We want a small self-driving transport robot for totes and light racks, plus the dock it charges itself at. The customers are mid-size warehouses that run the fleet themselves and pay for every repair. Their people push carts all day between the same few stations. Call it 300 sets a year, at a build cost of about 4,000 euros for robot and dock.

It carries 30 kg at 1 m/s on dry concrete and thin carpet, up ramps of 3 degrees. It has to be low enough to take a rack on its back, so 340 mm high at most, 560 long and 500 wide, and it must turn on the spot inside a 700 mm circle. Under 25 kg without the load, so that two people can lift it. The racks exist already. They bolt down with M5 on eight points, each 190 mm from one centre line and 78 mm from the other. Someone will put a full tote over the back row, and it mustn't tip while standing like that. Hit the stop button, or lose power, and it stops from full speed within half a metre. It runs on 24 V, for 7 hours at an average of 40 W. It finds its way by itself, but must also follow the floor tape that some sites have. Dust and knocks are normal. A wheel, the battery or a broken cover should be changed on site in 15 minutes with hex keys.

We assemble here and have a small machine shop and a paint line. Our regular suppliers do castings, rubber, welding, printed parts, circuit boards, sheet metal, extrusions, turned parts, plastics of most kinds and wood, so pick what suits the numbers.

## Design

## What 50 kg asks of the floor

I allow 20 kg for the robot, so 50 kg laden. The worst pull is up the ramp, on carpet, while speeding up at 0.5 m/s²:

- slope: 50 × 9.81 × sin 3° = 26 N
- acceleration: 50 × 0.5 = 25 N
- rolling at 3%: 15 N

That is 66 N, or 2.5 N m at each of two 150 mm wheels. At 1 m/s they turn at 127 rpm. At a friction of 0.6 the driven wheels must press on the floor with at least 110 N together, on uneven ground too.

## Turning in 700 mm without losing grip

| Choice | Alternatives | Why they lose |
|---|---|---|
| Axle in the middle, castors at both ends | Axle 115 mm further aft, front castors only | The nose then swings about 410 mm out: a circle of 820 |
| Each drive wheel and a rear castor share a pivoted rocker | All six wheels fixed to the frame | A dip under a drive wheel takes its grip |
| | Drive wheels pressed down by springs | To match the laden grip they push up with some 90 N, also on an empty body of about 140 N, and leave the castors about 50 N |
| Lidar in a slit under the deck | Lidar on top | It takes the rack's place |
| Bent aluminium frame | Welded steel | At the same thickness, about 9 kg more: 29 kg |

The body is 450 × 450 mm with 30 mm corners, so it turns in a circle of 612 mm.

## The rocker shares out the payload

The pivot lies 115 mm behind the axle. Going ahead, the rear castor touches the floor 78 mm behind the pivot. The drive wheel therefore gets 78 / 193 = 40% of the pivot's load, and grip grows with the payload. With the drive units' own weight I estimate 141 N on both wheels laden. That gives 0.6 × 141 = 85 N, less what the pull itself takes off the wheels: about 78 N against 66.

Astern, the castors swing towards the pivots and take more of the load, so reversing is held to 0.3 m/s.

The arm swings 4 degrees each way, 8 mm at the wheel, between rubber buffers. Its 12 mm pin runs in two polymer bushes in a 44 mm wide block, with their centres 33 mm apart. Leaving out the buffer's help, 245 N on a wheel alone acts 63 mm outboard of the block's middle, and the nearer bush sees 245 × 63 / 33 + 245 / 2 = 590 N, or 4.5 MPa.

## Drive and brake

| At each wheel | Needed | Given |
|---|---|---|
| Torque | 2.5 N m | 0.19 × 20 × 85% = 3.2 N m |
| Motor speed | 127 × 20 = 2,540 rpm | 3,000 rpm |
| Peak torque | 7 N m | reducer rated 10 N m |

The stator and rotor are bought frameless, and the planetary reducer is bought complete. Its two 6001 output bearings stand 10 mm apart, with the wheel 33 mm outside the outer one. At 245 N that bearing carries 245 × 43 / 10 = 1,050 N, under half its static rating.

A spring-applied brake of 0.15 N m sits on each motor. Through the gears it holds about 3.5 N m at the wheel: 93 N in all, or about 1.8 m/s² with the rotors' inertia. The stop button's two contacts each open a drive relay, and each also cuts the brakes' current. Computer and lidar stay on. People share its routes, so a safety-rated scanner must also open both relays and cut the brakes' current when someone is in the way, as ISO 3691-4 asks; its room and price have to be worked out.

## A deck over a 31 mm slit

Four 12 mm steel posts carry a 4.76 mm aluminium deck plate with eight pressed stainless M5 inserts. With 300 N on the rear row, a 100 mm strip between the posts, with 35 mm of it cut away for the deck's plug, sees 150 × 67 / (65 × 4.76² / 6) = 41 MPa, where 6061-T6 yields at about 240.

The lidar looks out between z 227 and 258. The posts hide about 13 degrees. The console behind the button panel hides about 31 degrees astern, so five range sensors watch the sides and rear. A depth camera under the nose reads the tape and the floor ahead.

The nose also carries two 22 mm charging pads. The dock's sprung pins have 9 mm tips and 10 mm of stroke, so docking may miss sideways by about 6 mm.

## Frame, skin and what 300 a year allows

The frame is a sheet tray whose well holds the drives between two raised shelves. Two bulkheads and an upper plate close it into a box. Bending needs no tools of its own, which suits this volume.

| Pieces | Material | Process | What it asks of the shape |
|---|---|---|---|
| Tray, upper plate, dock shelf | 5052, 3.04 mm | laser, bend where needed | 4 mm inside radius |
| Bulkheads, electronics tray, guards, cradle, camera bracket | 5052, 1.9 mm | laser and bend | 2 mm inside radius |
| Suspension arms, pivot blocks | 6061 | milling | open pockets |
| Hubs, motor caps and sleeves | 6061 | turning | seats on one side cut in one chucking |
| Tyres | natural rubber | moulded onto the hub | grooves in the rim |
| Side, front and rear covers | ABS, 3 mm | routing; two are bent hot | flat, or two bends |
| Deck cover, slit floor, dock hood | ABS | vacuum forming | 3° draft |
| Encoder covers, lugs, console, stop pocket, service box | ABS | injection moulding | draft, few slides |
| Deck posts | free-cutting steel | turning | bar size kept |
| Rear skids | 6061 | turning | bar size kept, rounded foot |
| Light diffusers | acrylic | sawn profile | one section |

One large moulded shell would need a costly tool, and a cracked corner would scrap all of it. Four separate covers avoid both.

## Battery and leads

At 40 W for 7 hours the robot uses 280 Wh. A 25.6 V, 15 Ah lithium iron phosphate pack holds 384 Wh. It lies at the front, behind the tall wall of its cradle.

Four leads come off each moving drive: motor, Hall sensors, brake and encoder. A P-clip grips them 20 mm from the pivot's axis, so the swing hardly pulls on them. All the deck's leads part at one plug on the console, so the deck lifts off.

## Building and mending

1. Rivet the bulkheads to the tray.
2. Slide in each complete drive unit from its side. Two dowels set its toe, and two M6 screws hold it.
3. Add skids, castors, electronics tray, boards, service box and battery.
4. Fit the upper plate with lidar, slit floor and posts, then control board, computer and hatch.
5. Lift the covers onto their pins and screw them from below. The deck goes on last.

For a wheel, take two M4 screws out of the side panel and one from the axle. On the left, the stop button's leads must be pulled off as well. The battery comes out forwards behind the front cover. Control board and computer are slower, since the deck must come off first.

## Check against the brief

| Target | Verdict |
|---|---|
| 560 × 500 × 340 mm | Met: 504 × 450 × 300, over pads and buttons |
| 700 mm turning circle | Met: 612 |
| Under 25 kg | To be tested: 20 kg estimated |
| 30 kg payload on the existing racks' points | Hole pattern met; strength calculated for the deck plate, to be tested for the whole |
| Full load on the rear row | To be tested: on pivots and front castors alone it stands by estimate, with no reserve. Two fixed skids under the tray's rear corners, 16 mm further aft than that row, catch it after some 3 degrees. A tote whose middle lies 150 mm over the deck then hangs at most 10 mm behind them: 300 × 0.01 = 3 N m, against 140 × 0.2 = 28 N m from the body's weight. The skids stand 5 mm over the floor, and backing onto a 3° ramp takes about 3 mm of that; their height has to be tested there and at sills |
| 1 m/s | Met ahead on the level; uphill to be tested, with the grip; 0.7 m/s down a 3° ramp, 0.3 m/s astern |
| 3° ramp on carpet | To be tested: 78 N of grip against 66 |
| Stop in 0.5 m | To be tested: 1² / (2 × 1.8) = 0.28 m on the level, plus the brakes' delay; this takes all the grip of a floor with friction 0.6. Down a 3° ramp 1.8 − 0.5 = 1.3 m/s² is left, or 0.38 m, so the controller holds it to 0.7 m/s there: 0.19 m |
| 24 V, 7 h at 40 W | Capacity met: 9.6 h; the average draw is to be tested |
| Own navigation and floor tape | Sensors fitted; to be tested |
| 15-minute repairs | Times to be tested. Hex keys do for wheel and battery, but not for every cover: they can't undo the nuts of the stop button, push buttons, deck socket, charging pads and the dock's pins and sensor, so spare covers must come with these fitted; the button panel's two M4 nuts and the dock hood's cross-slotted screws must become hex socket screws |
| Dust and knocks | Not shown: the tray is open round the rear castors, and no coating is specified for the boards. That has to be settled, then dust and bumps tested |
| 4,000 euros | Not costed; the sum has to be drawn up before release. Bent sheet, formed covers and bought reducers, castors and motor parts serve it; the safety-rated scanner and the load cells come on top |

Weak spots, all of them still open:

- While driving, the load must lie within about 40 mm of the middle, and tall racks must be centred. Load cells under the deck posts must keep the drives off until it does; how tall a rack stands a full stop has to be tested.
- I expect it to cross sills of 3 mm at 0.3 m/s, but not ones of 5 mm or more, which the skids strike. The buyer has yet to say how high the sills are; if they are higher than 3 mm, the skids must be shorter and their catch worked out again.
- There is 5 mm under the skids, and 23 mm under the frame's lowest screw heads.
- With a flat battery or the isolator off, it charges only at its socket, not at the dock. If that won't do for the buyer, who is still to be asked, the pads' relay and the dock's probe must change.
- The isolator and brake release are under the rear skirt, protected but out of sight. The rear cover needs a sign that points to them, which isn't in the model yet.

## Tipping loads and people in the way

Two safety needs are missed, and the model that follows has the remedy for neither. For the safety-rated scanner, a place with a clear view ahead and the price have to be worked out. For the load cells, it is their height under the deck posts, their wiring and the limit at which they hold the drives off. Both hold up its release: until they are in, it neither drives nor carries a load among people.

design.py (build123d, millimetres) builds the pieces and their assembly, and ends with product, the parts list, where each made piece names the folder of its shop programs. Its other words: bodies: what moves as one, the first standing still; joins: how the copies of a body hold; joints: a tree, each at 0 in the pose drawn; stops: copies that meet at the end of a range; couples: gears, screws, belts and cables; followers: pushed along until they touch; rolls: how it runs on the floor; cables: drawn only; order: each copy with the way it comes from, and how far; show: about six seconds of the product at work; along: threaded on before the wire is fixed; carries: the load of its use; yearly: how many are made in a year; spec: the ratings, loads, sizes and flows of such a product; drives: what moves each axis; tools: tool points with their payload. Part 1 of 3:

FILE: design.py
"""Low-profile transport robot with differential drive, and its charging dock. The nose points to -x, the robot's left is -y."""
import functools
import math

from build123d import *


PLATE, PLATE_BEND = 3.04, 4
SHEET, SHEET_BEND = 1.9, 2
EDGE_BREAK = 0.3  # on the cut edges of base tray and dock foot that a hand meets; they are drawn square
CLEAR = {3: 3.4, 4: 4.5, 5: 5.5, 6: 6.6}  # ISO 273 clearance holes
PITCH = {3: 0.5, 4: 0.7, 5: 0.8, 6: 1}
CLINCH = {3: 4.2, 4: 5.4, 5: 6.4}  # holes for self-clinching nuts and standoffs
UP, DOWN = (Align.CENTER, Align.CENTER, Align.MIN), (Align.CENTER, Align.CENTER, Align.MAX)
SIDES = (-1, 1)


def pair(x, y):
    return [(x, -y), (x, y)]


def four(x, y, at=(0, 0)):
    return [(at[0] + i * x, at[1] + j * y) for i in SIDES for j in SIDES]


def ring_of(d, count, start=0):
    return [(d / 2 * math.cos(a), d / 2 * math.sin(a)) for a in (math.radians(start + 360 * k / count) for k in range(count))]


# Body
HALF, CORNER, WALL, GAP = 225, 30, 3, 0.3
INSIDE = HALF - WALL
SEAM = 192
SKIRT_Z, RIM_Z, DECK_Z, HEIGHT = 45, 215, 258, 300
COVER_PLAY = 0.8  # over the covers and their upper lugs, for the scatter of the bent frame's height
COVER_H = RIM_Z - COVER_PLAY - SKIRT_Z
RIM_H, RIM_W, RIM_R, FLOOR_T = 12, 14, 5, 2.2
DRAFT, MOULD_DRAFT = 3, 1
DIP_HALF, DIP_R = 130, 123
WINDOW, WINDOW_Z, SIDE_WINDOW_X, REAR_WINDOWS_Y = (14, 7), 77, 177, (-158, 0, 158)
STOP_X, STOP_Z, POCKET, POCKET_R, POCKET_DEEP, POCKET_WALL, POCKET_DRAFT = 154, 137, (68, 72), 22, 19, 2.5, 10
STOP_HOLE, STOP_NOTCH = 22.3, (3.2, 24.1)  # IEC 60947-5-1 panel hole, and its key notch from the hole's far side
CONSOLE_HALF, CONSOLE_X, CONSOLE_TOP = 100, 165, 257
CONSOLE_H, CONSOLE_SCREWS = CONSOLE_TOP - RIM_Z, pair(201, 80)
SCREW_WELL_D, SCREW_WELL_R = 8.4, FLOOR_T / 2  # the console's screw wells, and the radius of their inside corners
BUTTON_Y, BUTTON_Z, DISPLAY, DISPLAY_Z, SPEAKER_Z = 61, 236, (48, 14), 232, 181
LUG_W, LUG_H, LUG_REACH, LUG_HOLE = 24, 16, 18, 12
SIDE_LUG_X, LOW_LUG_Y, TOP_LUG_Y, PANEL_LUG_Y = 128, 90, 165, 70
LIGHT_W, LIGHT_H, LIGHT_WALL = 24, 8, 1.5
SIDE_LIGHT, SIDE_LIGHT_AT = 264, (34, 194)
REAR_LIGHT, REAR_LIGHT_AT = 104, (179, 154)
SIDE_STRIP, SIDE_STRIP_X, REAR_STRIP, REAR_STRIP_Y, STRIP_T = 240, 27, 80, 160, 2
STRIP_GAP, LIGHT_WAY_D = 9, 14  # each strip's wires go down beyond its end, through a grommet that passes their JST PH plug
LIGHT_WAYS = pair(REAR_LIGHT_AT[0], REAR_STRIP_Y - REAR_STRIP / 2 - STRIP_GAP) + pair(SIDE_STRIP_X + SIDE_STRIP / 2 + STRIP_GAP, SIDE_LIGHT_AT[1])
FLOOR_SCREWS = pair(-190, 120) + pair(0, 150) + pair(150, 120)
CORNER_SCREWS = [(201, 120), (201, 180)]

# Deck
NOSE_X, NOSE_HALF, NOSE_ROOT, DECK_R = -274, 134, 166, 8
DECK_PLATE_T, DECK_PLATE_HALF = 4.76, 213
DECK_PLATE_Z = HEIGHT - WALL - DECK_PLATE_T
INSERTS, INSERT_D = four(78, 190) + four(190, 78), 10
DECK_SCREWS, NOSE_SCREWS = ring_of(284, 4), pair(-205, 127)
POSTS, POST_D, POST_L = four(146, 145), 12, DECK_PLATE_Z - RIM_Z
LINER_T, LINER_DROP, LINER_SCREWS = 2, 30, four(185, 185)
LINER_Z = DECK_PLATE_Z - LINER_DROP - LINER_T
CONTACT_Y, CONTACT_Z = 38, 274
SEAL_T, SEAL_FITTED = 1, 0.8  # rubber washers take up the scatter of a formed wall
DECK_PLUG_AT, DECK_PLUG_ROOM = (198, 34), 26  # all of the deck's leads part at one plug on the console's roof
LEAD_CLIPS, NOSE_SOCKET_AT = four(100, DECK_PLUG_AT[1]), (-238, 38)
CAMERA, CAMERA_AT, CAMERA_TILT, CAMERA_SCREWS = (36, 36, 23), (-250, 0, 264.5), 35, pair(0, 12)  # it sees the floor from under the nose to 750 ahead
CAMERA_POSTS, CAMERA_BRACKET_HALF, CAMERA_BRACKET_X = pair(-195, 14), 22, -186

# Chassis
FRAME_HALF, FRAME_R = 219.5, 26
TRAY_Z, SHELF_Z, STEP_X, WELL_HALF, WING_X = 25, 70, 108, 160, 118
TRAY_TOP, SHELF_TOP, UPPER_Z = TRAY_Z + PLATE, SHELF_Z + PLATE, RIM_Z - PLATE
BULKHEAD_Z, BULKHEAD_HALF, BULKHEAD_LIP = 40, 190, 26
RIVET_HOLE, RIVET_Z, RIVETS_Y = 4.1, 50, (-148, -74, 0, 74, 148)
UPPER_SCREW_X, UPPER_SCREWS_Y = 123, (-165, -55, 55, 165)
WAY_D, HIGH_WAY_Z, HIGH_WAYS_Y, LOW_WAY_Z, LOW_WAYS_Y = 30, 180, (-125, 0, 125), 95, (-45, 45)
CABLE_WAYS = [(y, HIGH_WAY_Z) for y in HIGH_WAYS_Y] + [(y, LOW_WAY_Z) for y in LOW_WAYS_Y]
RACK_Z, RACK_LIP, RACK_SCREW_Y, RACK_SCREW_Z = 130, 22, 140, 144
CASTOR_X, CASTOR_PLATE, CASTOR_HOLES, CASTOR_TRAIL, CASTOR_D = 170, 60, 24, 23, 50
FRONT_CASTORS = pair(-CASTOR_X, 160)
BATTERY, BATTERY_X, PAD_T, PAD_SQUEEZE = (80, 200, 112), -162, 3, 0.9
BATTERY_Z, BATTERY_SOCKET, BATTERY_PLAY = SHELF_TOP + SHEET + PAD_T - PAD_SQUEEZE, (29, -106, 100), 1
CRADLE_HALF, CRADLE_LIP, STRAP_W, STRAP_SCREWS = 128, 25, 40, four(11, 119)
STRAP_H = BATTERY[2] + 2 * (PAD_T - PAD_SQUEEZE)
STRUTS, STRUT_D, STRUT_L = four(176, 195), 10, UPPER_Z - SHELF_TOP
SKIDS, SKID_D, SKID_L = pair(206, 206), 14, SHELF_Z - 5  # aft of the rear row of inserts, clear of the castors' sweep, and 5 over the floor
HATCH, HATCH_R, HATCH_T, HATCH_SCREWS = (190, 266), 12, 2, four(60, 127)
END_THREAD = 11  # M4, in struts and dock posts
PANEL_HOLE, BUSH_FLATS = 16.2, 14.6  # for M16 bushes, whose two flats keep them from turning
SERVICE_X, SERVICE_Z, SERVICE_YS, SERVICE_LEAN = 188, 41, (-45, 0, 45), 15  # isolator, charge socket and brake release look astern and down, out of a closed box under the rear shelf
SERVICE_PLAN, SERVICE_FLOOR_Z, SERVICE_FLOOR_HALF, SERVICE_SLOPE = [(HALF, 116), (150, 116), (122, 48)], 26, 75, 40  # its floor slopes up at both ends, clear of the castors' sweep
SERVICE_SCREWS, SERVICE_EAR, SERVICE_CLIP_AT = pair(124, 71) + pair(205, 62), 14, (146, 30)
ISOLATOR_BODY, ISOLATOR_RIB = (30, 22, 24), (2, 18, 14)
SHELF_WAYS, PLATE_WAY_D = pair(168, 98), 25  # its grommet passes an XT60 or a USB-A plug
SENSOR_BACK, SENSOR_EARS = 10, 12  # a sensor's screws: behind the cover's inside, and to each side
LIDAR_X, LIDAR_SEAT_T, LIDAR_SCREWS, LIDAR_DOWELS = -170, 5, four(18, 18), pair(0, 27)

# Drive units: stations along the axle are measured outward from the centre plane
WHEEL_D, WHEEL_W, TRACK, HUB_D = 150, 35, 360, 96
AXLE_Z, WHEEL_S = WHEEL_D / 2, (TRACK - WHEEL_W) / 2
# Each arm is a rocker that shares its pivot's load between a drive wheel (two fifths, going ahead) and a rear castor, so that grip grows with the payload.
# Astern the castors swing toward the pivots and take more of it, so the robot backs at 0.3 m/s at most
PIVOT_X, PIVOT_Z, SWING = 115, 90, 4
ARM_S, ARM_T, ARM_W, PILOT_D, ARM_SLOT = 148, 12, 20, 32, 63  # the reducer's face, the web that it is screwed to, and the arm's full width
ARM_OUT, ARM_MID = ARM_S + ARM_T, ARM_S + ARM_T - ARM_W / 2
ARM_NOSE_X, ARM_TAIL_X, ARM_NOTCH = -57, 198, (86, SHELF_Z, 112)  # the bulkhead's notch: from y, and between two heights
ARM_BELLY_Z, ARM_BELLY_XS = 51, (-38, -26, 50, 98)  # where the underside falls to the belly, and where it rises to the tail
PIN_D, PIN_HEAD, PIN_RECESS_D, BUSH_D, BUSH_FLANGE_T, PIN_FLOAT = 12, (16, 3), 17, 14, 1, 0.2
BLOCK, BLOCK_X, BLOCK_SCREWS, BLOCK_DOWELS, BLOCK_DOWEL_D, DOWEL_SLIP_D = (32, 44, 28), 120, pair(8, 6.5), pair(8, 17), 5, 5.02
DOWEL_SLOT_L = 7  # each block's second dowel stands in a slot that points at the first
BLOCK_S = ARM_OUT - ARM_W - BUSH_FLANGE_T
BLOCK_Y, PIN_END_S = BLOCK_S - BLOCK[1] / 2, BLOCK_S - BLOCK[1] - BUSH_FLANGE_T - PIN_FLOAT
REAR_CASTORS, CASTOR_PAD_T, CASTOR_PAD_SCREWS, CASTOR_WAY = pair(CASTOR_X, ARM_MID), 9.53, [(-20, 0), (20, 0)], 68
CASTORS, TAIL_Z = FRONT_CASTORS + REAR_CASTORS, SHELF_Z + CASTOR_PAD_T
BUFFERS, BUFFER_H, BUFFER_GAP = pair(-45, ARM_S), 15, 11.5
WHEEL_GUARD_HALF, WHEEL_GUARD_S, WHEEL_GUARD_Z, WHEEL_GUARD_SCREWS, RACK_HALF = 104, (138, ARM_OUT - SHEET, 220), 162, four(85, ARM_S), 156  # its foot, wall and roof's edge
ARM_LOW, ARM_HIGH = TRAY_TOP + BUFFER_H + BUFFER_GAP, RACK_Z - SHEET - BUFFER_H - BUFFER_GAP
CLIP_X, CLIP_POST_L, CLIP_D, CLIP_W, CLIP_T, CLIP_REACH = 95, 60, 7, 10, 1.2, 11.5  # a P-clip grips each arm's leads close to the pivot's axis
CLIP_POSTS, CLIP_POST_AF, CLIP_POST_TOP = pair(CLIP_X, LOW_WAYS_Y[1] - CLIP_REACH), 7, TRAY_TOP + CLIP_POST_L
CLIP_AXIS, CLIP_LEGS = CLIP_T + CLIP_D / 2, 2 * CLIP_T + 0.2
REDUCER_S, FRONT_CAP_S, SLEEVE_S, REAR_CAP_S, COVER_S = 100, 94, 56, 46, 6
MOTOR_D, CAP_D, SPIGOT, REGISTER_D = 57, 72, 2.5, 36
STATOR_D, STATOR_L, STATOR_S, SLEEVE_BORE = 50, 14, 84, 47.6
BEARING_D, BEARING_W = 19, 6  # 698
FRONT_BEARING_S, REAR_BEARING_S = FRONT_CAP_S - SPIGOT, SLEEVE_S + SPIGOT - BEARING_W
WAVE_T, WAVE_FREE, WAVE_FITTED = 0.25, 1.55, 1  # the washer behind the rear bearing preloads both with 25 N, and is drawn at its free height
BRAKE_L, SPACER_L, BOARD_T, COVER_EAR_T = 24, 8, 1.6, 2.5
ENCODER_S, ENCODER_D = REAR_CAP_S - BRAKE_L - SPACER_L - BOARD_T, 50
SHAFT_S, SHAFT_END_S, SHAFT_KEYS_S, SHAFT_KEY, SHAFT_KEY_FLOOR = 27, 114, (40, 107.5), (8, 2), 1.8
MAGNET, MAGNET_S, HOLDER_D, HOLDER_SEAT = (6, 2.5), 16.5, 9, 7
WHEEL_KEY_S, HUB_BOSS_END = 177, 28
TIE_SCREWS, REDUCER_SCREWS, BRAKE_SCREWS, COVER_SCREWS = ring_of(63, 4, 45), ring_of(46, 4, 45), ring_of(40, 3, 60), ring_of(63, 2, 90)

# Boards: size, place, mounting holes and connectors
STANDOFF_L = 8
POWER_BOARD, POWER_AT, POWER_HOLES = (82, 176), (162, 0, SHELF_Z + STANDOFF_L), four(36, 83) + [(-36, 0), (36, 0)]
POWER_PLUGS = {"battery": (22, -80), "isolator": (-22, -70), "left": (-34, -26), "right": (-34, 26), "left brake": (-34, -41), "right brake": (-34, 41), "release": (36, 62),
               "stop": (36, -52), "sense": (36, -22), "control": (36, 16), "computer": (35, 34), "dock": (-19, 81), "socket": (19, 81)}
DRIVER_BOARD, DRIVER_Y, DRIVER_Z, DRIVER_HOLES = (80, 80), 62, 158, four(35, 35)
DRIVER_PLUGS = {"supply": (-21, -33), "motor": (0, -33), "encoder": (35, -12), "hall": (35, 14), "control": (0, 35)}
CONTROL_BOARD, CONTROL_AT, CONTROL_HOLES = (100, 100), (0, 0, RACK_Z + STANDOFF_L), four(45, 45)
CONTROL_PLUGS = {"left": (45, -28), "speaker": (45, -13), "buttons": (45, 0), "display": (45, 14), "right": (45, 28),
                 "left rear light": (32, -37), "left side light": (32, -45), "right rear light": (32, 37), "right side light": (32, 45),
                 "power": (14, 45), "sense": (14, 35), "sensors": (-6, 45), "computer": (-22, 45)}
ENCODER_PLUGS = {"driver": (19, 0)}
COMPUTER_AT, COMPUTER_HOLES = (10, 88, RACK_Z + STANDOFF_L), four(36, 24)
USB_PORTS, USB_SHELL, USB_GRIP, USB_PINCH = [(-42.5, y, BOARD_T + 8) for y in (-9, 9)], (12, 4.5, 12), (16, 8, 28), 0.04  # USB-A

# Charging dock: its front face lies at x = 0 of its own frame
DOCK_AT, DOCK_TURN = (-688, -10, 0), 4.5
DOCK_PLAN = [(0, 186, 22), (-82, 186, 80), (-178, 112, -80), (-265, 112, 18)]  # x, half width, radius (negative if hollow)
HOOD_Z, HOOD_TOP, HOOD_LOW, HOOD_SLOPE, HOOD_BLEND, HOOD_R, HOOD_WALL = 195, 300, 254, (-185, -108), 60, 8, 2.5
DOCK_POSTS, DOCK_POST, DOCK_SHELF_Z = pair(-21, 166) + pair(-247, 95), 16, 198
DOCK_POST_L, DOCK_SHELF_TOP = DOCK_SHELF_Z - PLATE, DOCK_SHELF_Z + PLATE
LONG_PILLARS, SHORT_PILLARS, PILLAR_D = pair(-50, 140), pair(-230, 60), 16
LONG_PILLAR, SHORT_PILLAR = HOOD_TOP - HOOD_WALL - DOCK_SHELF_TOP, HOOD_LOW - HOOD_WALL - DOCK_SHELF_TOP
DOCK_ANCHORS, DOCK_SMALL_ANCHORS = pair(-114, 113), pair(-195, 95)
DOCK_BOARD, DOCK_BOARD_AT, DOCK_BOARD_HOLES, DOCK_SOCKET_AT = (70, 70), (-130, 0, DOCK_SHELF_Z + STANDOFF_L), four(30, 30), (-200, 0)
DOCK_PLUGS = {"charger": (-29, 0), "pins": (29, 0), "sensor": (30, 18)}


def rounded_outline(corners):
    """A face through corners (x, y, radius)."""
    with BuildSketch() as outline:
        with BuildLine():
            Polyline(*[c[:2] for c in corners], close=True)
        make_face()
        for x, y, r in corners:
            if r:
                fillet(outline.vertices().sort_by_distance((x, y, 0))[0], r)
    face = outline.sketch.face()
    return face if face.normal_at().Z > 0 else -face


def shifted(points, by, closed=False):
    """A line of straights moved sideways, to its left."""
    out = []
    for k, p in enumerate(points):
        legs = [(points[k - 1], p)] * (closed or k > 0) + [(p, points[(k + 1) % len(points)])] * (closed or k < len(points) - 1)
        normals = [Vector(a[1] - b[1], b[0] - a[0]).normalized() for a, b in legs]
        move = (normals[0] + normals[-1]) * (by / (1 + normals[0].dot(normals[-1])))
        out.append((p[0] + move.X, p[1] + move.Y))
    return out


def plan(half, inset=0):
    """A plan that is symmetric about x, from the corners of its +y half, drawn in by inset."""
    corners = half + [(x, -y, r) for x, y, r in reversed(half)]
    return rounded_outline([(x, y, abs(c[2] - inset)) for (x, y), c in zip(shifted(corners, inset, True), corners)])


def bent_section(path, t, r):
    """The section of a bent sheet whose metal lies to the left of path."""
    turns = [0] + [(b[0] - a[0]) * (c[1] - b[1]) - (b[1] - a[1]) * (c[0] - b[0]) for a, b, c in zip(path, path[1:], path[2:])] + [0]
    near = [(*p, turn and r + t * (turn > 0)) for p, turn in zip(path, turns)]
    far = [(*p, turn and r + t * (turn < 0)) for p, turn in zip(shifted(path, t), turns)]
    return rounded_outline(near + far[::-1])


def chamfered(profile):
    """The points of a turned profile of corners (radius, z) or (radius, z, chamfer)."""
    points = []
    for k, (r, z, *size) in enumerate(profile):
        for other in (profile[k - 1], profile[(k + 1) % len(profile)]) if size else ():
            share = size[0] / math.dist((r, z), other[:2])
            points.append((r + (other[0] - r) * share, z + (other[1] - z) * share))
        points += [] if size else [(r, z)]
    return points


def half_section(profile):
    with BuildSketch(Plane.XZ) as section:
        Polygon(*chamfered(profile), align=None)
    return section.sketch


def circles(places, d):
    """Round holes in the sketch at hand."""
    with Locations(*places):
        Circle(d / 2, mode=Mode.SUBTRACT)


def panel_hole(d=PANEL_HOLE):
    """A round hole with two flats."""
    with BuildSketch() as outline:
        Circle(d / 2)
        Rectangle(BUSH_FLATS + 0.2, d, mode=Mode.INTERSECT)
    return outline.sketch


def tapped(places, d, depth):
    """Blind tapped holes down each place's z: the thread at its major diameter, and the tap drill three pitches deeper."""
    with Locations(*places):
        Cylinder(d / 2, depth, align=DOWN, mode=Mode.SUBTRACT)
        Cylinder((d - PITCH[d]) / 2, depth + 3 * PITCH[d], align=DOWN, mode=Mode.SUBTRACT)


def at(x=0, y=0, z=0, turn=0):
    return Location((x, y, z), (0, 0, turn))


def under(x=0, y=0, z=0):
    """A place whose z points down."""
    return Location((x, y, z), (180, 0, 0))


def facing(origin, way, x_dir=None):
    """A place whose z points along way and whose x lies level."""
    return Plane(origin, x_dir=x_dir or (-way[1], way[0], 0), z_dir=way).location


# ---------------------------------------------------------------- covers

BODY_PLAN = [(HALF, HALF, CORNER), (-HALF, HALF, CORNER)]
DECK_PLAN = BODY_PLAN + [(-HALF, NOSE_ROOT, -10), (NOSE_X, NOSE_HALF, 16)]
END_PATH = [(SEAM + GAP, -HALF), (HALF, -HALF), (HALF, HALF), (SEAM + GAP, HALF)]


def make_front_cover():
    with BuildPart() as cover:
        extrude(bent_section(END_PATH, WALL, CORNER - WALL), COVER_H)
    return cover.part


def make_rear_cover():
    dip = [(-DIP_HALF - 20, COVER_H, 0), (-DIP_HALF, COVER_H, 15), (0, COVER_H - DIP_HALF, DIP_R), (DIP_HALF, COVER_H, 15), (DIP_HALF + 20, COVER_H, 0), (0, COVER_H + 20, 0)]
    with BuildPart() as cover:
        extrude(bent_section(END_PATH, WALL, CORNER - WALL), COVER_H)
        with BuildSketch(Plane.YZ.offset(INSIDE)):
            add(rounded_outline(dip))
            with Locations(*[(y, WINDOW_Z - SKIRT_Z) for y in REAR_WINDOWS_Y]):
                SlotOverall(*WINDOW)
        extrude(amount=WALL, mode=Mode.SUBTRACT)
    return cover.part


def side_panel(with_stop):
    with BuildPart() as panel:
        with BuildSketch():
            Rectangle(2 * (SEAM - GAP), COVER_H, align=(Align.CENTER, Align.MIN))
            with Locations((SIDE_WINDOW_X, WINDOW_Z - SKIRT_Z)):
                SlotOverall(*WINDOW, mode=Mode.SUBTRACT)
            if with_stop:
                with Locations((STOP_X, STOP_Z - SKIRT_Z)):
                    RectangleRounded(*POCKET, POCKET_R, mode=Mode.SUBTRACT)
        extrude(amount=WALL)
    return panel.part


def make_left_panel():
    return side_panel(True)


def make_right_panel():
    return side_panel(False)


def make_sensor_window():
    """Of black acrylic that passes infrared."""
    with BuildPart() as window:
        with BuildSketch():
            SlotOverall(WINDOW[0] - 0.2, WINDOW[1] - 0.2)  # 0.1 of bond line
        extrude(amount=WALL)
    return window.part


def make_cover_lug():
    """Its back is cemented to a cover at x = 0, and its top lies under a plate: screwed to a shelf, or located by a stud of the upper plate."""
    with BuildPart() as lug:
        with BuildSketch():
            Rectangle(LUG_REACH, LUG_W, align=(Align.MAX, Align.CENTER))
        extrude(amount=-LUG_H, taper=0.6)
        with BuildSketch(Plane.XY.offset(-LUG_H)):
            with Locations((-2.2, 0)):
                RectangleRounded(2 * LUG_REACH, LUG_W - 4.4, 1.5, align=(Align.MAX, Align.CENTER))
        extrude(amount=LUG_H - WALL, taper=1, mode=Mode.SUBTRACT)
        with BuildSketch(Plane.XZ):  # the cheeks slope
            Polygon((-LUG_REACH, -WALL - 1), (-LUG_REACH, -LUG_H), (-5, -LUG_H), align=None)
        extrude(amount=LUG_W, both=True, mode=Mode.SUBTRACT)
        with Locations((-LUG_HOLE, 0)):
            Hole(CLEAR[4] / 2)
    return lug.part


def pocket_body():
    with BuildPart() as body:
        with BuildSketch():
            RectangleRounded(POCKET[0] + 7, POCKET[1] + 7, POCKET_R + 3.5)
        extrude(amount=-POCKET_DEEP - POCKET_WALL, taper=POCKET_DRAFT + 2)
        fillet(body.edges().group_by(Axis.Z)[0], 2 + POCKET_WALL)
    return body.part


def make_stop_pocket():
    with BuildPart() as pocket:
        add(pocket_body())
        with BuildSketch():
            RectangleRounded(*POCKET, POCKET_R)
        extrude(amount=-POCKET_DEEP, taper=POCKET_DRAFT, mode=Mode.SUBTRACT)
        fillet(pocket.faces().filter_by(Axis.Z).sort_by(Axis.Z)[1].edges(), 2)
        Hole(STOP_HOLE / 2)
        with BuildSketch():
            with Locations((0, STOP_NOTCH[1] - STOP_HOLE / 2)):
                Rectangle(STOP_NOTCH[0], STOP_HOLE / 2, align=(Align.CENTER, Align.MAX))
        extrude(amount=-POCKET_DEEP - POCKET_WALL, mode=Mode.SUBTRACT)
    return pocket.part


@functools.cache
def rim_body(inset):
    """All that lies under the skin of the slit floor and its raised rim, or under a skin that lies inset deeper."""
    with BuildPart() as body:
        extrude(plan(BODY_PLAN, inset), RIM_H - inset, taper=DRAFT)
        with BuildSketch(Plane.XY.offset(RIM_H)):
            add(plan(BODY_PLAN, RIM_W - inset))
        extrude(amount=FLOOR_T - RIM_H - inset, taper=DRAFT, mode=Mode.SUBTRACT)
        extrude(plan(BODY_PLAN, inset), -FLOOR_T)
        fillet(body.edges().group_by(Axis.Z)[-1], RIM_R - inset)
        fillet(body.faces().filter_by(Axis.Z).sort_by(Axis.Z)[1].edges(), 2 + inset)
    return body.part


def hatch_outline(gap=0.8):
    return plan([(HATCH[0] / 2, HATCH[1] / 2, HATCH_R), (-HATCH[0] / 2, HATCH[1] / 2, HATCH_R)], -gap)


def make_service_hatch():
    """Control board and computer are plugged and changed through it"""
    with BuildPart() as hatch:
        extrude(hatch_outline(0), HATCH_T)
        with Locations(*HATCH_SCREWS):
            Hole(CLEAR[3] / 2)
    return hatch.part


def make_slit_floor():
    with BuildPart() as floor:
        add(rim_body(0))
        add(rim_body(FLOOR_T), mode=Mode.SUBTRACT)
        split(bisect_by=Plane.XY, keep=Keep.TOP)
        split(bisect_by=Plane.YZ.offset(SEAM - GAP), keep=Keep.BOTTOM)
        with BuildSketch():
            add(hatch_outline())
            for places, d in FLOOR_HOLES:
                with Locations(*places):
                    Circle(d / 2)
        extrude(amount=FLOOR_T, mode=Mode.SUBTRACT)
    return floor.part


UPPER_SCREWS = [(s * UPPER_SCREW_X, y) for s in SIDES for y in UPPER_SCREWS_Y]
FLOOR_HOLES = [(FLOOR_SCREWS, 4), (LIGHT_WAYS, LIGHT_WAY_D + 4), (UPPER_SCREWS, 12), (POSTS, POST_D + 2), ([(LIDAR_X, 0)], 72)]


def corner_body(side, inset=0, run_on=0, lean=MOULD_DRAFT):
    """The rim's body round a rear corner, between two ends that lean."""
    with BuildPart() as body:
        add(rim_body(inset))
        with BuildSketch():
            with Locations((SEAM + GAP + HALF / 2, side * (CONSOLE_HALF + GAP + HALF / 2))):
                Rectangle(HALF + 2 * run_on, HALF + 2 * run_on)
        extrude(amount=RIM_H + 1, taper=lean, mode=Mode.INTERSECT)
    return body.part


def make_right_rim_corner():
    with BuildPart() as corner:
        add(corner_body(1))
        add(rim_body(FLOOR_T), mode=Mode.SUBTRACT)
        with Locations(*CORNER_SCREWS):
            Hole(CLEAR[3] / 2)
    return corner.part


def make_left_rim_corner():
    with BuildPart() as corner:
        mirror(make_right_rim_corner(), Plane.XZ)
    return corner.part


def make_button_panel():
    wing, top = DIP_HALF - GAP, RIM_Z - GAP - BUTTON_Z
    half = [(wing, top, 0.8), (CONSOLE_HALF, top, 0), (CONSOLE_HALF, CONSOLE_TOP - BUTTON_Z, 4)]
    with BuildPart() as panel:
        with BuildSketch():
            add(rounded_outline([(0, top - wing, DIP_R)] + half + [(-x, y, r) for x, y, r in reversed(half)]))
            circles([(s * BUTTON_Y, 0) for s in SIDES], 19.2)
            circles([(0, SPEAKER_Z - BUTTON_Z)], 6)
            with Locations((0, DISPLAY_Z - BUTTON_Z)):
                RectangleRounded(*DISPLAY, 1, mode=Mode.SUBTRACT)
        extrude(amount=WALL)
    return panel.part


def console_body(inset, end=Plane.YZ.offset(INSIDE)):
    """All that lies under the console's skin, or under one that lies inset deeper. Two wells lead down to its screws."""
    half, back = CONSOLE_HALF - inset, CONSOLE_X + inset
    with BuildPart() as body:
        extrude(rounded_outline([(HALF + 9, -half, 0), (HALF + 9, half, 0), (back, half, 20 - inset), (back, -half, 20 - inset)]), CONSOLE_H - inset, taper=DRAFT)
        fillet(body.edges().group_by(Axis.Z)[-1], 4 - inset)
        split(bisect_by=end, keep=Keep.BOTTOM)
        with BuildSketch(Plane.XY.offset(FLOOR_T - inset)):
            with Locations(*CONSOLE_SCREWS):
                Circle(SCREW_WELL_D / 2 + inset)
        extrude(amount=CONSOLE_H, taper=-MOULD_DRAFT, mode=Mode.SUBTRACT)
        floors, mouths = body.edges().filter_by(lambda e: e.is_closed).group_by(Axis.Z, tol_digits=2)
        fillet(mouths, SCREW_WELL_R + FLOOR_T - inset)
        if not inset:  # the wells' feet stay flat, to seat on the upper plate
            fillet(floors, SCREW_WELL_R)
    return body.part


def make_console():
    """The hood behind the button panel, which hides the switches and the deck's leads."""
    with BuildPart() as console:
        add(console_body(0))
        add(console_body(FLOOR_T), mode=Mode.SUBTRACT)
        with Locations((SEAM + GAP, 0)):  # it steps over the slit floor
            Box(HALF, 2 * HALF, FLOOR_T, align=(Align.MAX, Align.CENTER, Align.MIN), mode=Mode.SUBTRACT)
        with Locations(*CONSOLE_SCREWS):
            Hole(CLEAR[3] / 2)
        with BuildSketch():
            with Locations(DECK_PLUG_AT):
                add(panel_hole())
        extrude(amount=CONSOLE_H, mode=Mode.SUBTRACT)
    return console.part


LIGHT_SECTION = [(s * x, y) for s, half in ((1, 1), (-1, -1)) for x, y in [
    (LIGHT_W / 2 - LIGHT_WALL - 1, LIGHT_H - LIGHT_WALL), (LIGHT_W / 2 - LIGHT_WALL, LIGHT_H - LIGHT_WALL - 1), (LIGHT_W / 2 - LIGHT_WALL, 0),
    (LIGHT_W / 2, 0), (LIGHT_W / 2, LIGHT_H - 2), (LIGHT_W / 2 - 2, LIGHT_H)][::half]]


def diffuser(length):
    with BuildPart() as bar:
        with BuildSketch(Plane.YZ):
            Polygon(*LIGHT_SECTION, align=None)
        extrude(amount=length / 2, both=True)
    return bar.part


def make_side_diffuser():
    return diffuser(SIDE_LIGHT)


def make_rear_diffuser():
    return diffuser(REAR_LIGHT)


# ---------------------------------------------------------------- deck

LEAN = math.radians(DRAFT)
CONTACTS = [facing((NOSE_X + (CONTACT_Z - DECK_Z) * math.tan(LEAN), s * CONTACT_Y, CONTACT_Z - DECK_Z), (-math.cos(LEAN), 0, math.sin(LEAN))) for s in SIDES]


@functools.cache
def deck_body(inset):
    with BuildPart() as body:
        extrude(plan(DECK_PLAN, inset), HEIGHT - DECK_Z - inset, taper=DRAFT)
        fillet(body.edges().group_by(Axis.Z)[-1], DECK_R - inset)
    return body.part


def make_deck_cover():
    with BuildPart() as cover:
        add(deck_body(0))
        add(deck_body(WALL), mode=Mode.SUBTRACT)
        with Locations((0, 0, HEIGHT - DECK_Z)):
            with Locations(*INSERTS):
                Hole(INSERT_D / 2 + 0.5)
            with Locations(*DECK_SCREWS, *NOSE_SCREWS):
                CounterSinkHole(2.5, 4.5, counter_sink_angle=90)
        with Locations(*CONTACTS):
            Hole(CLEAR[6] / 2, 2 * WALL)
    return cover.part


def make_deck_plate():
    with BuildPart() as plate:
        with BuildSketch():
            RectangleRounded(2 * DECK_PLATE_HALF, 2 * DECK_PLATE_HALF, 20)
            circles(INSERTS, INSERT_D)  # reamed H7
            circles(DECK_SCREWS + NOSE_SCREWS + LINER_SCREWS + CAMERA_POSTS, 4)  # tapped M4
            with Locations((DECK_PLATE_HALF, DECK_PLUG_AT[1])):
                RectangleRounded(70, 46, 8, mode=Mode.SUBTRACT)  # for the fingers that work the deck's plug
        extrude(amount=DECK_PLATE_T)
        with Locations(*[(x, y, DECK_PLATE_T) for x, y in POSTS]):
            CounterSinkHole(3.5, 6.75, counter_sink_angle=90)
    return plate.part


def make_deck_liner():
    with BuildPart() as liner:
        with BuildSketch():
            add(plan(DECK_PLAN, WALL + 1.5))
            circles(POSTS, POST_D + 1)
            circles(LINER_SCREWS, CLEAR[4])
            circles([DECK_PLUG_AT], DECK_PLUG_ROOM)
            with Locations((NOSE_X, 0)):  # for the camera and its bracket
                RectangleRounded(2 * (CAMERA_BRACKET_X + 1 - NOSE_X), 2 * (CAMERA_BRACKET_HALF + 1), 1, mode=Mode.SUBTRACT)
        extrude(amount=LINER_T)
    return liner.part


CAMERA_FACE = Location(CAMERA_AT, (0, CAMERA_TILT, 0))
CAMERA_BACK, CAMERA_BRACKET_Z = CAMERA_FACE * at(z=CAMERA[2]), DECK_PLATE_Z - LINER_DROP - SHEET


def make_camera_bracket():
    """Hangs from the deck plate and leans the camera toward the way ahead"""
    tip = (CAMERA_BACK * at(-12)).position
    knee = tip.X + (tip.Z - CAMERA_BRACKET_Z) / math.tan(math.radians(CAMERA_TILT))
    with BuildPart() as bracket:
        with BuildSketch(Plane.XZ):
            add(bent_section([(tip.X, tip.Z), (knee, CAMERA_BRACKET_Z), (CAMERA_BRACKET_X, CAMERA_BRACKET_Z)], SHEET, SHEET_BEND))
        extrude(amount=CAMERA_BRACKET_HALF, both=True)
        with Locations(*[(x, y, CAMERA_BRACKET_Z) for x, y in CAMERA_POSTS]):
            Hole(CLEAR[4] / 2, 2 * SHEET)
        with Locations(*[CAMERA_BACK * at(x, y) for x, y in CAMERA_SCREWS]):
            Hole(CLEAR[3] / 2, 2 * SHEET)
    return bracket.part


INSERT_PROFILE = [(2.5, -2.5), (6.5, -2.5, 0.3), (6.5, 0), (INSERT_D / 2 + 0.02, 0), (INSERT_D / 2 + 0.02, DECK_PLATE_T + WALL, 0.5), (2.5, DECK_PLATE_T + WALL)]


def make_deck_insert():
    """An M5 mounting point with 10 mm of thread, pressed 0.04 tight into the deck plate from below."""
    with BuildPart() as insert:
        revolve(half_section(INSERT_PROFILE))
    return insert.part


POST_PROFILE, POST_THREAD = [(0, 0), (POST_D / 2, 0, 0.5), (POST_D / 2, POST_L, 0.5), (0, POST_L)], 15


def make_deck_post():
    with BuildPart() as post:
        revolve(half_section(POST_PROFILE))
        tapped([at(z=POST_L), under()], 6, POST_THREAD)
    return post.part


CONTACT_PROFILE = [(0, -17), (3, -17, 0.7), (3, -2), (2.3, -2), (2.3, 0), (11, 0), (11, 2.5, 0.8), (0, 2.5)]


def make_charge_contact():
    """A contact pad in the nose's tip. Its terminal lies between two nuts on the M6 stud, so that no plastic carries the contact force"""
    with BuildPart() as contact:
        revolve(half_section(CONTACT_PROFILE))
    return contact.part


# ---------------------------------------------------------------- charging dock

DOCK_PINS = [facing((-(CONTACT_Z - HOOD_Z) * math.tan(LEAN), y, CONTACT_Z - HOOD_Z), (math.cos(LEAN), 0, math.sin(LEAN))) for y in (-CONTACT_Y, CONTACT_Y, 0)]


@functools.cache
def hood_body(inset):
    low, top = HOOD_LOW - HOOD_Z, HOOD_TOP - HOOD_Z
    side = [(20, -20, 0), (20, top, 0), (HOOD_SLOPE[1], top, HOOD_BLEND), (HOOD_SLOPE[0], low, -HOOD_BLEND), (-300, low, 0), (-300, -20, 0)]
    with BuildPart() as body:
        extrude(plan(DOCK_PLAN, inset), top + 1, taper=DRAFT)
        with BuildSketch(Plane.XZ):
            add(rounded_outline([(x, z, c[2] and abs(c[2] - inset)) for (x, z), c in zip(shifted(side, inset, True), side)]))
        extrude(amount=HALF, both=True, mode=Mode.INTERSECT)
        roof = [e for f in body.faces() if f.normal_at().Z > 0.5 for e in f.edges()]
        fillet([e for e in roof if roof.count(e) == 1], HOOD_R - inset)
    return body.part


def make_dock_hood():
    with BuildPart() as hood:
        add(hood_body(0))
        add(hood_body(HOOD_WALL), mode=Mode.SUBTRACT)
        with Locations(*DOCK_PINS):
            Hole(4.25, 2 * HOOD_WALL)
    return hood.part


def make_dock_foot():
    with BuildPart() as foot:
        with BuildSketch():
            add(plan(DOCK_PLAN, 5))
            circles(DOCK_ANCHORS, CLEAR[6])
            circles(DOCK_SMALL_ANCHORS, CLEAR[4])
        extrude(amount=PLATE)
        with Locations(*[under(x, y) for x, y in DOCK_POSTS]):
            CounterSinkHole(2.5, 4.5, counter_sink_angle=90)
    return foot.part


def make_dock_post():
    with BuildPart() as post:
        with BuildSketch():
            RectangleRounded(DOCK_POST, DOCK_POST, 1.5)
        extrude(amount=DOCK_POST_L)
        tapped([at(z=DOCK_POST_L), under()], 4, END_THREAD)
    return post.part


def make_dock_shelf():
    with BuildPart() as shelf:
        with BuildSketch():
            add(plan(DOCK_PLAN, HOOD_WALL + 1.5))
            circles(DOCK_POSTS, CLEAR[4])
            circles(LONG_PILLARS + SHORT_PILLARS, CLEAR[3])
            circles(DOCK_BOARD_SCREWS, CLINCH[3])
            with Locations(DOCK_SOCKET_AT):
                add(panel_hole(), mode=Mode.SUBTRACT)
        extrude(amount=PLATE)
    return shelf.part


def hood_pillar(length):
    with BuildPart() as pillar:
        Cylinder(PILLAR_D / 2, length, align=UP)
        Cylinder(1.15, 9, align=UP, mode=Mode.SUBTRACT)
    return pillar.part


def make_long_pillar():
    return hood_pillar(LONG_PILLAR)


def make_short_pillar():
    return hood_pillar(SHORT_PILLAR)


# ---------------------------------------------------------------- chassis

LOW_LUGS = [at(x, y, SHELF_Z, 90 * math.copysign(1, y)) for x, y in four(SIDE_LUG_X, INSIDE)] + [at(x, y, SHELF_Z, 180 * (x < 0)) for x, y in four(INSIDE, LOW_LUG_Y)]
TOP_LUGS = ([at(x, y, UPPER_Z - COVER_PLAY, 90 * math.copysign(1, y)) for x, y in four(SIDE_LUG_X, INSIDE)] + [at(x, y, UPPER_Z - COVER_PLAY, 180 * (x < 0)) for x, y in four(INSIDE, TOP_LUG_Y)]
            + [at(x, y, UPPER_Z) for x, y in pair(INSIDE, PANEL_LUG_Y)])
SENSORS = [at(SIDE_WINDOW_X, -INSIDE, SHELF_TOP, -90), *[at(INSIDE, y, SHELF_TOP) for y in REAR_WINDOWS_Y], at(SIDE_WINDOW_X, INSIDE, SHELF_TOP, 90)]


def spots(places, offsets):
    """Where offsets on each of the places lie in plan."""
    return [tuple(round(v, 3) for v in (place * at(*offset)).position)[:2] for place in places for offset in offsets]


LUG_SCREWS, LUG_STUDS = spots(LOW_LUGS, [(-LUG_HOLE, 0)]), spots(TOP_LUGS, [(-LUG_HOLE, 0)])
SENSOR_SCREWS = spots(SENSORS, pair(-SENSOR_BACK, SENSOR_EARS))
CASTOR_SCREWS = [p for castor in CASTORS for p in four(CASTOR_HOLES, CASTOR_HOLES, castor)]
BATTERY_SCREWS = spots([at(BATTERY_X)], STRAP_SCREWS)
BLOCKS = [at(BLOCK_X, s * BLOCK_Y, SHELF_TOP) for s in SIDES]
PIVOT_SCREWS, PIVOT_DOWELS = spots(BLOCKS, BLOCK_SCREWS), spots(BLOCKS, BLOCK_DOWELS)
DOWEL_HOLES, DOWEL_SLOTS = PIVOT_DOWELS[::3], PIVOT_DOWELS[1:3]  # the outer and the inner ones
POWER_SCREWS, DOCK_BOARD_SCREWS = spots([at(*POWER_AT)], POWER_HOLES), spots([at(*DOCK_BOARD_AT)], DOCK_BOARD_HOLES)
RACK_BOARD_SCREWS = spots([at(*CONTROL_AT)], CONTROL_HOLES) + spots([at(*COMPUTER_AT)], COMPUTER_HOLES)
DRIVER_SCREWS = spots([at(s * DRIVER_Y, DRIVER_Z) for s in SIDES], DRIVER_HOLES)  # y, z
RIM_SCREWS = FLOOR_SCREWS + [(x, s * y) for s in SIDES for x, y in CORNER_SCREWS] + CONSOLE_SCREWS


def make_base_tray():
    """A well for the drives between two raised shelves, which carry front castors, battery, pivot blocks and power board. The rear castors rise and fall through it."""
    path = [(-FRAME_HALF, SHELF_Z), (-STEP_X - PLATE, SHELF_Z), (-STEP_X - PLATE, TRAY_Z)]
    wing = [(FRAME_HALF, FRAME_HALF, FRAME_R), (WING_X, FRAME_HALF, 3), (WING_X, WELL_HALF, -2)]
    with BuildPart() as tray:
        with BuildSketch(Plane.XZ):
            add(bent_section(path + [(-x, z) for x, z in reversed(path)], PLATE, PLATE_BEND))
        extrude(amount=HALF, both=True)
        with BuildSketch():
            add(plan(wing + [(-x, y, r) for x, y, r in reversed(wing)]))
            circles(CASTOR_SCREWS[:8], CLINCH[5])
            circles(LUG_SCREWS + SERVICE_SCREWS, CLINCH[4])
            circles(POWER_SCREWS, CLINCH[3])
            circles(SENSOR_SCREWS, 3)  # tapped M3
            circles(BATTERY_SCREWS + STRUTS, CLEAR[4])
            circles(PIVOT_SCREWS + SKIDS, CLEAR[6])
            circles(DOWEL_HOLES, DOWEL_SLIP_D)  # reamed
            with Locations(*DOWEL_SLOTS):
                SlotOverall(DOWEL_SLOT_L, DOWEL_SLIP_D, rotation=90, mode=Mode.SUBTRACT)  # milled: their flanks set the wheels' toe
            circles(BUFFERS + CLIP_POSTS, CLEAR[4])
            circles(SHELF_WAYS, PLATE_WAY_D)
            with Locations(*REAR_CASTORS):
                RectangleRounded(CASTOR_WAY, CASTOR_WAY, 6, mode=Mode.SUBTRACT)
        extrude(amount=SHELF_TOP + 1, mode=Mode.INTERSECT)
        with Locations(*[facing((0, y, RIVET_Z), (1, 0, 0)) for y in RIVETS_Y]):
            Hole(RIVET_HOLE / 2)
    return tray.part


def make_bulkhead():
    """Its outer face lies at x = 0. The suspension arms and their pivot blocks stand in the rear one's notches."""
    inner, low, high = ARM_NOTCH
    notch = [(WELL_HALF, BULKHEAD_Z, 0), (WELL_HALF, low, 0), (inner, low, 3), (inner, high, 3), (BULKHEAD_HALF, high, 0), (BULKHEAD_HALF, BULKHEAD_Z, 0)]
    with BuildPart() as bulkhead:
        with BuildSketch(Plane.XZ):
            add(bent_section([(0, BULKHEAD_Z), (0, UPPER_Z - SHEET), (BULKHEAD_LIP, UPPER_Z - SHEET)], SHEET, SHEET_BEND))
        extrude(amount=BULKHEAD_HALF, both=True)
        with BuildSketch(Plane.YZ):
            for s in SIDES:
                add(rounded_outline([(s * y, z, r) for y, z, r in notch]))
            for places, d in [([(y, RIVET_Z) for y in RIVETS_Y], RIVET_HOLE), (CABLE_WAYS, WAY_D), ([(s * RACK_SCREW_Y, RACK_SCREW_Z) for s in SIDES], CLEAR[4]), (DRIVER_SCREWS, CLINCH[3])]:
                with Locations(*places):
                    Circle(d / 2)
        extrude(amount=-SHEET, mode=Mode.SUBTRACT)
        with Locations(*[(UPPER_SCREW_X - STEP_X, y, UPPER_Z) for y in UPPER_SCREWS_Y]):
            Hole(CLINCH[5] / 2)
    return bulkhead.part


def make_electronics_tray():
    """Spans the bulkheads over the motors, and carries the wheel guards and the arms' upper buffers."""
    half = STEP_X - SHEET
    with BuildPart() as tray:
        with BuildSketch(Plane.XZ):
            add(bent_section([(-half, RACK_LIP), (-half, 0), (half, 0), (half, RACK_LIP)], SHEET, SHEET_BEND))
        extrude(amount=RACK_HALF, both=True)
        with Locations(*WHEEL_GUARD_SCREWS):
            Hole(CLINCH[4] / 2)
        with Locations(*BUFFERS):
            Hole(CLEAR[4] / 2)
        with Locations(*RACK_BOARD_SCREWS):
            Hole(CLINCH[3] / 2)
        with Locations(*[facing((0, s * RACK_SCREW_Y, RACK_SCREW_Z - RACK_Z), (1, 0, 0)) for s in SIDES]):
            Hole(CLINCH[4] / 2)
    return tray.part


def make_wheel_guard():
    """Keeps what the tyre throws up off the boards. It has a buffer's hole each way, so that one guard serves both sides."""
    foot, wall, edge = WHEEL_GUARD_S
    with BuildPart() as guard:
        with BuildSketch(Plane.YZ):
            add(bent_section([(foot, RACK_Z - SHEET), (wall + SHEET, RACK_Z - SHEET), (wall + SHEET, WHEEL_GUARD_Z), (edge, WHEEL_GUARD_Z)], SHEET, SHEET_BEND))
        extrude(amount=WHEEL_GUARD_HALF, both=True)
        with Locations(*WHEEL_GUARD_SCREWS[1::2], *[(s * BUFFERS[1][0], BUFFERS[1][1]) for s in SIDES]):
            Hole(CLEAR[4] / 2)
    return guard.part


SERVICE_WAY = Vector(math.cos(math.radians(SERVICE_LEAN)), 0, -math.sin(math.radians(SERVICE_LEAN)))
ISOLATOR, CHARGE_SOCKET, RELEASE = SERVICE = [facing((SERVICE_X, y, SERVICE_Z), tuple(-SERVICE_WAY)) * at(z=WALL) for y in SERVICE_YS]
SERVICE_HOLES, SERVICE_HOLE_D = [facing((place * at(z=-WALL / 2)).position, (1, 0, 0)) for place in SERVICE], 16.4  # cored level, so wider for the leaning bushes

def service_body(inset):
    """All that lies within the service box's skin, or within one that lies inset deeper."""
    with BuildPart() as body:
        with BuildSketch(Plane.XY.offset(SHELF_Z)):
            Polygon(*shifted(SERVICE_PLAN + [(x, -y) for x, y in reversed(SERVICE_PLAN)], inset, True), align=None)
        extrude(amount=SERVICE_FLOOR_Z + inset - SHELF_Z, taper=DRAFT)
        split(bisect_by=Plane(CHARGE_SOCKET).offset(inset - WALL))
        for s in SIDES:
            split(bisect_by=Plane(Location((0, s * SERVICE_FLOOR_HALF, SERVICE_FLOOR_Z), (s * SERVICE_SLOPE, 0, 0))).offset(inset))
        fillet(body.edges() - body.edges().group_by(Axis.Z)[-1], 1.5 * WALL - inset)
    return body.part


def make_service_box():
    """Shuts the terminals and leads of isolator, charge socket and brake release in against the rear shelf. Two ribs take the isolator's torque."""
    thick, high, reach = ISOLATOR_RIB
    with BuildPart() as box:
        add(service_body(0))
        with BuildSketch(Plane.XY.offset(SHELF_Z)):  # four ears
            for x, y in SERVICE_SCREWS:
                with Locations(((x + SHELF_WAYS[0][0]) / 2, y)):
                    SlotCenterToCenter(abs(x - SHELF_WAYS[0][0]), SERVICE_EAR)
            circles(SERVICE_SCREWS, CLEAR[4])
        extrude(amount=-WALL)
        with BuildPart(mode=Mode.SUBTRACT):
            add(service_body(WALL))
            with BuildSketch(Plane.XY.offset(SERVICE_FLOOR_Z + WALL)):
                with Locations(*[(SERVICE_X, SERVICE_YS[0] + s * (ISOLATOR_BODY[0] + thick + 0.2) / 2) for s in SIDES]):
                    Rectangle(2 * reach, thick)
            extrude(amount=high, taper=0.6, mode=Mode.SUBTRACT)
        with BuildSketch(*SERVICE_HOLES):
            add(panel_hole(SERVICE_HOLE_D))
        extrude(amount=2 * WALL, both=True, mode=Mode.SUBTRACT)
    return box.part


def make_upper_plate():
    with BuildPart() as plate:
        with BuildSketch():
            RectangleRounded(2 * FRAME_HALF, 2 * FRAME_HALF, FRAME_R)
            RectangleRounded(170, 240, 20, mode=Mode.SUBTRACT)  # under the service hatch
            with Locations((196, 0)):
                RectangleRounded(36, 104, 6, mode=Mode.SUBTRACT)  # cable way under the console
            circles(UPPER_SCREWS, CLEAR[5])
            circles(POSTS, CLEAR[6])
            circles(LUG_STUDS + STRUTS, 4)
            circles(RIM_SCREWS + HATCH_SCREWS, 3)  # tapped M3
            circles(spots([at(LIDAR_X)], LIDAR_SCREWS), CLEAR[3])
            circles(spots([at(LIDAR_X)], LIDAR_DOWELS), 3.2)
            circles([(LIDAR_X, 0)], PLATE_WAY_D)
            circles(LIGHT_WAYS, LIGHT_WAY_D)
        extrude(amount=PLATE)
    return plate.part


def make_corner_strut():
    """Ties a shelf's corner to the upper plate; the left rear one also backs the stop button's pocket."""
    with BuildPart() as strut:
        Cylinder(STRUT_D / 2, STRUT_L, align=UP)
        tapped([at(z=STRUT_L), under()], 4, END_THREAD)
    return strut.part


def make_skid():
    """Hangs from a rear corner of the tray, and catches the frame when a load over the rear row tips it back."""
    with BuildPart() as skid:
        Cylinder(SKID_D / 2, SKID_L, align=DOWN)
        fillet(skid.edges().filter_by(GeomType.CIRCLE).sort_by(Axis.Z)[0], 4)
        tapped([at()], 6, POST_THREAD)
    return skid.part


def make_battery_cradle():
    """Its front wall shields the pack from what strikes the front cover."""
    half = BATTERY[0] / 2 + SHEET + BATTERY_PLAY
    with BuildPart() as cradle:
        with BuildSketch(Plane.XZ):
            add(bent_section([(-half, BATTERY[2]), (-half, 0), (half, 0), (half, CRADLE_LIP)], SHEET, SHEET_BEND))
        extrude(amount=CRADLE_HALF, both=True)
        with Locations(*STRAP_SCREWS):
            Hole(CLEAR[4] / 2)
    return cradle.part


def make_battery_strap():
    half = BATTERY[1] / 2 + BATTERY_PLAY
    with BuildPart() as strap:
        with BuildSketch(Plane.YZ):
            add(bent_section([(-CRADLE_HALF, 0), (-half, 0), (-half, STRAP_H), (half, STRAP_H), (half, 0), (CRADLE_HALF, 0)], PLATE, PLATE_BEND))
        extrude(amount=STRAP_W / 2, both=True)
        with Locations(*STRAP_SCREWS):
            Hole(CLINCH[4] / 2)
    return strap.part


def make_battery_pad():
    with BuildPart() as pad:
        with BuildSketch():
            RectangleRounded(STRAP_W - 2, BATTERY[1] - 16, 3)
        extrude(amount=PAD_T)
    return pad.part


LIDAR_SEAT_BORE = 30
LIDAR_SEAT_PROFILE = [(LIDAR_SEAT_BORE / 2, 0), (34, 0, 0.4), (34, LIDAR_SEAT_T, 0.4), (LIDAR_SEAT_BORE / 2, LIDAR_SEAT_T)]


def make_lidar_seat():
    with BuildPart() as seat:
        revolve(half_section(LIDAR_SEAT_PROFILE))
        with Locations(*LIDAR_SCREWS):
            Hole(CLEAR[3] / 2)
        with Locations(*LIDAR_DOWELS):
            Hole(1.5)  # reamed for ISO 2338 pins
    return seat.part


# ---------------------------------------------------------------- suspension and wheels

BLOCK_BORE_AT, BLOCK_THREAD, BLOCK_DOWEL_DEEP = (PIVOT_X - BLOCK_X, 0, PIVOT_Z - SHELF_TOP), 15, 7
ARM_PIVOT, TAIL_THREAD = (PIVOT_X, PIVOT_Z - AXLE_Z), 13
TAIL_HOLES = [facing((CASTOR_X + x, TAIL_Z - AXLE_Z, -ARM_W / 2), (0, -1, 0)) for x, _ in CASTOR_PAD_SCREWS]


def make_pivot_block():
    """Holds the pivot pin over the well's rear wall, in two bushes that stand wide apart"""
    with BuildPart() as block:
        Box(*BLOCK, align=UP)
        with Locations(facing(BLOCK_BORE_AT, (0, 1, 0))):
            Hole(BUSH_D / 2)  # H7
        chamfer(block.edges().filter_by(GeomType.CIRCLE), 0.5)
        tapped([under(x, y) for x, y in BLOCK_SCREWS], 6, BLOCK_THREAD)
        with Locations(*BLOCK_DOWELS):
            Cylinder(BLOCK_DOWEL_D / 2, BLOCK_DOWEL_DEEP + 1, align=UP, mode=Mode.SUBTRACT)  # reamed for ISO 2338 pins
            Cylinder(BLOCK_DOWEL_D / 2 - 0.1, BLOCK_DOWEL_DEEP + 2, align=UP, mode=Mode.SUBTRACT)
    return block.part


def arm_outline():
    low, high, tail, belly = (z - AXLE_Z for z in (ARM_LOW, ARM_HIGH, TAIL_Z, ARM_BELLY_Z))
    underside = [(x, z, 20) for x, z in zip(ARM_BELLY_XS, (low, belly, belly, tail))]
    return rounded_outline([(ARM_NOSE_X, low, 3), *underside, (ARM_TAIL_X, tail, 3), (ARM_TAIL_X, high, 3), (ARM_NOSE_X, high, 3)])


def make_left_suspension_arm():
    """Its outer face lies at z = 0. The nose swings between two buffers, and the tail carries a rear castor"""
    with BuildPart() as arm:
        extrude(arm_outline(), -ARM_W)
        with Locations((0, 0, -ARM_T)):
            Box(ARM_SLOT, HALF, ARM_W, align=DOWN, mode=Mode.SUBTRACT)  # the reducer's seat
        Hole(PILOT_D / 2)  # H7
        with Locations(ARM_PIVOT):
            Hole(PIN_D / 2)  # H7
            Cylinder(PIN_RECESS_D / 2, PIN_HEAD[1], align=DOWN, mode=Mode.SUBTRACT)
        chamfer([e for e in arm.edges().filter_by(GeomType.CIRCLE) if e.is_closed and round(2 * e.radius) in (PIN_D, PILOT_D)], 0.5)
        with Locations(*REDUCER_SCREWS):
            Hole(CLEAR[5] / 2)
        tapped(TAIL_HOLES, 6, TAIL_THREAD)
    return arm.part


def make_right_suspension_arm():
    with BuildPart() as arm:
        mirror(make_left_suspension_arm(), Plane.XZ)
    return arm.part


PIN_JOURNAL_D, PIN_SEAT_D, PIN_SEAT_S, PIN_HEAD_S = PIN_D - 0.02, PIN_D + 0.035, ARM_OUT - ARM_W + 1, ARM_OUT - PIN_HEAD[1]
PIN_PROFILE = [(0, PIN_END_S), (PIN_JOURNAL_D / 2, PIN_END_S, 0.5), (PIN_JOURNAL_D / 2, PIN_SEAT_S), (PIN_SEAT_D / 2, PIN_SEAT_S + 1), (PIN_SEAT_D / 2, PIN_HEAD_S),
               (PIN_HEAD[0] / 2, PIN_HEAD_S), (PIN_HEAD[0] / 2, ARM_OUT, 0.5), (0, ARM_OUT)]


def make_pivot_pin():
    """Pressed into the arm up to its head; z is its station"""
    with BuildPart() as pin:
        revolve(half_section(PIN_PROFILE))
        tapped([under(z=PIN_END_S)], 4, END_THREAD)
    return pin.part


def make_castor_pad():
    """Between an arm's tail and its castor's plate, which covers the two sunk screws"""
    with BuildPart() as pad:
        with BuildSketch():
            RectangleRounded(CASTOR_PLATE, CASTOR_PLATE, 5)
            circles(four(CASTOR_HOLES, CASTOR_HOLES), 5)  # tapped M5
        extrude(amount=CASTOR_PAD_T)
        with Locations(*[under(x, y) for x, y in CASTOR_PAD_SCREWS]):
            CounterSinkHole(CLEAR[6] / 2, 6.75, counter_sink_angle=90)
    return pad.part


GUARD_PROFILE = [(8.5, -7), (PILOT_D / 2 - 0.025, -7, 0.8), (PILOT_D / 2 - 0.025, 0), (17.5, 0), (17.5, 10, 0.5), (12.5, 10, 0.5), (12.5, 3), (8.5, 3)]
HUB_PROFILE = [(6, 1.5, 0.5), (12, 1.5, 0.5), (12, 14), (44, 14), (44, 0, 0.5), (HUB_D / 2, 0, 0.5), (HUB_D / 2, WHEEL_W, 0.5), (44, WHEEL_W, 0.5), (44, 20), (12, 20), (12, HUB_BOSS_END, 0.5), (6, HUB_BOSS_END, 0.5)]
HUB_KEYWAY = (4, 7.8)  # DIN 6885 for a 12 shaft
HUB_GROOVES, HUB_GROOVE_W, HUB_GROOVE_D = [WHEEL_W / 2 + 7 * s for s in SIDES], 6, 93  # they key the tyre


def make_hair_guard():
    """Runs round the hub's boss with 0.5 of gap"""
    with BuildPart() as guard:
        revolve(half_section(GUARD_PROFILE))
    return guard.part


def make_wheel_hub():
    with BuildPart() as hub:
        revolve(half_section(HUB_PROFILE))
        with BuildSketch(Plane.XZ):
            with Locations(*[(HUB_D / 2, z) for z in HUB_GROOVES]):
                Rectangle(HUB_D - HUB_GROOVE_D, HUB_GROOVE_W)
        revolve(mode=Mode.SUBTRACT)
        Box(HUB_KEYWAY[1], HUB_KEYWAY[0], WHEEL_W, align=(Align.MIN, Align.CENTER, Align.MIN), mode=Mode.SUBTRACT)
    return hub.part


TYRE_HOLES = [(ring_of(120, 14, 8), 16), (ring_of(132, 14, 8 + 180 / 14), 6), (ring_of(108, 14, 8 + 180 / 14), 5)]
TYRE_SHOULDER, HUB_IN_TYRE = 5, at(z=-WHEEL_W / 2)


def make_tyre():
    """Solid, springy by its rings of holes, and bonded in its mould to the hub's blasted and primed rim."""
    with BuildPart() as tyre:
        Cylinder(WHEEL_D / 2, WHEEL_W)
        fillet(tyre.edges().filter_by(GeomType.CIRCLE), TYRE_SHOULDER)
        Hole(HUB_GROOVE_D / 2)
        add(HUB_IN_TYRE * make_wheel_hub(), mode=Mode.SUBTRACT)
        for places, d in TYRE_HOLES:
            with Locations(*places):
                Hole(d / 2)
    return tyre.part


# ---------------------------------------------------------------- motor; each profile's z is its station on the axle

STATOR_BORE, FIT = STATOR_D + 0.05, 0.015  # the stator is bonded; spigots are 0.03 under their bores
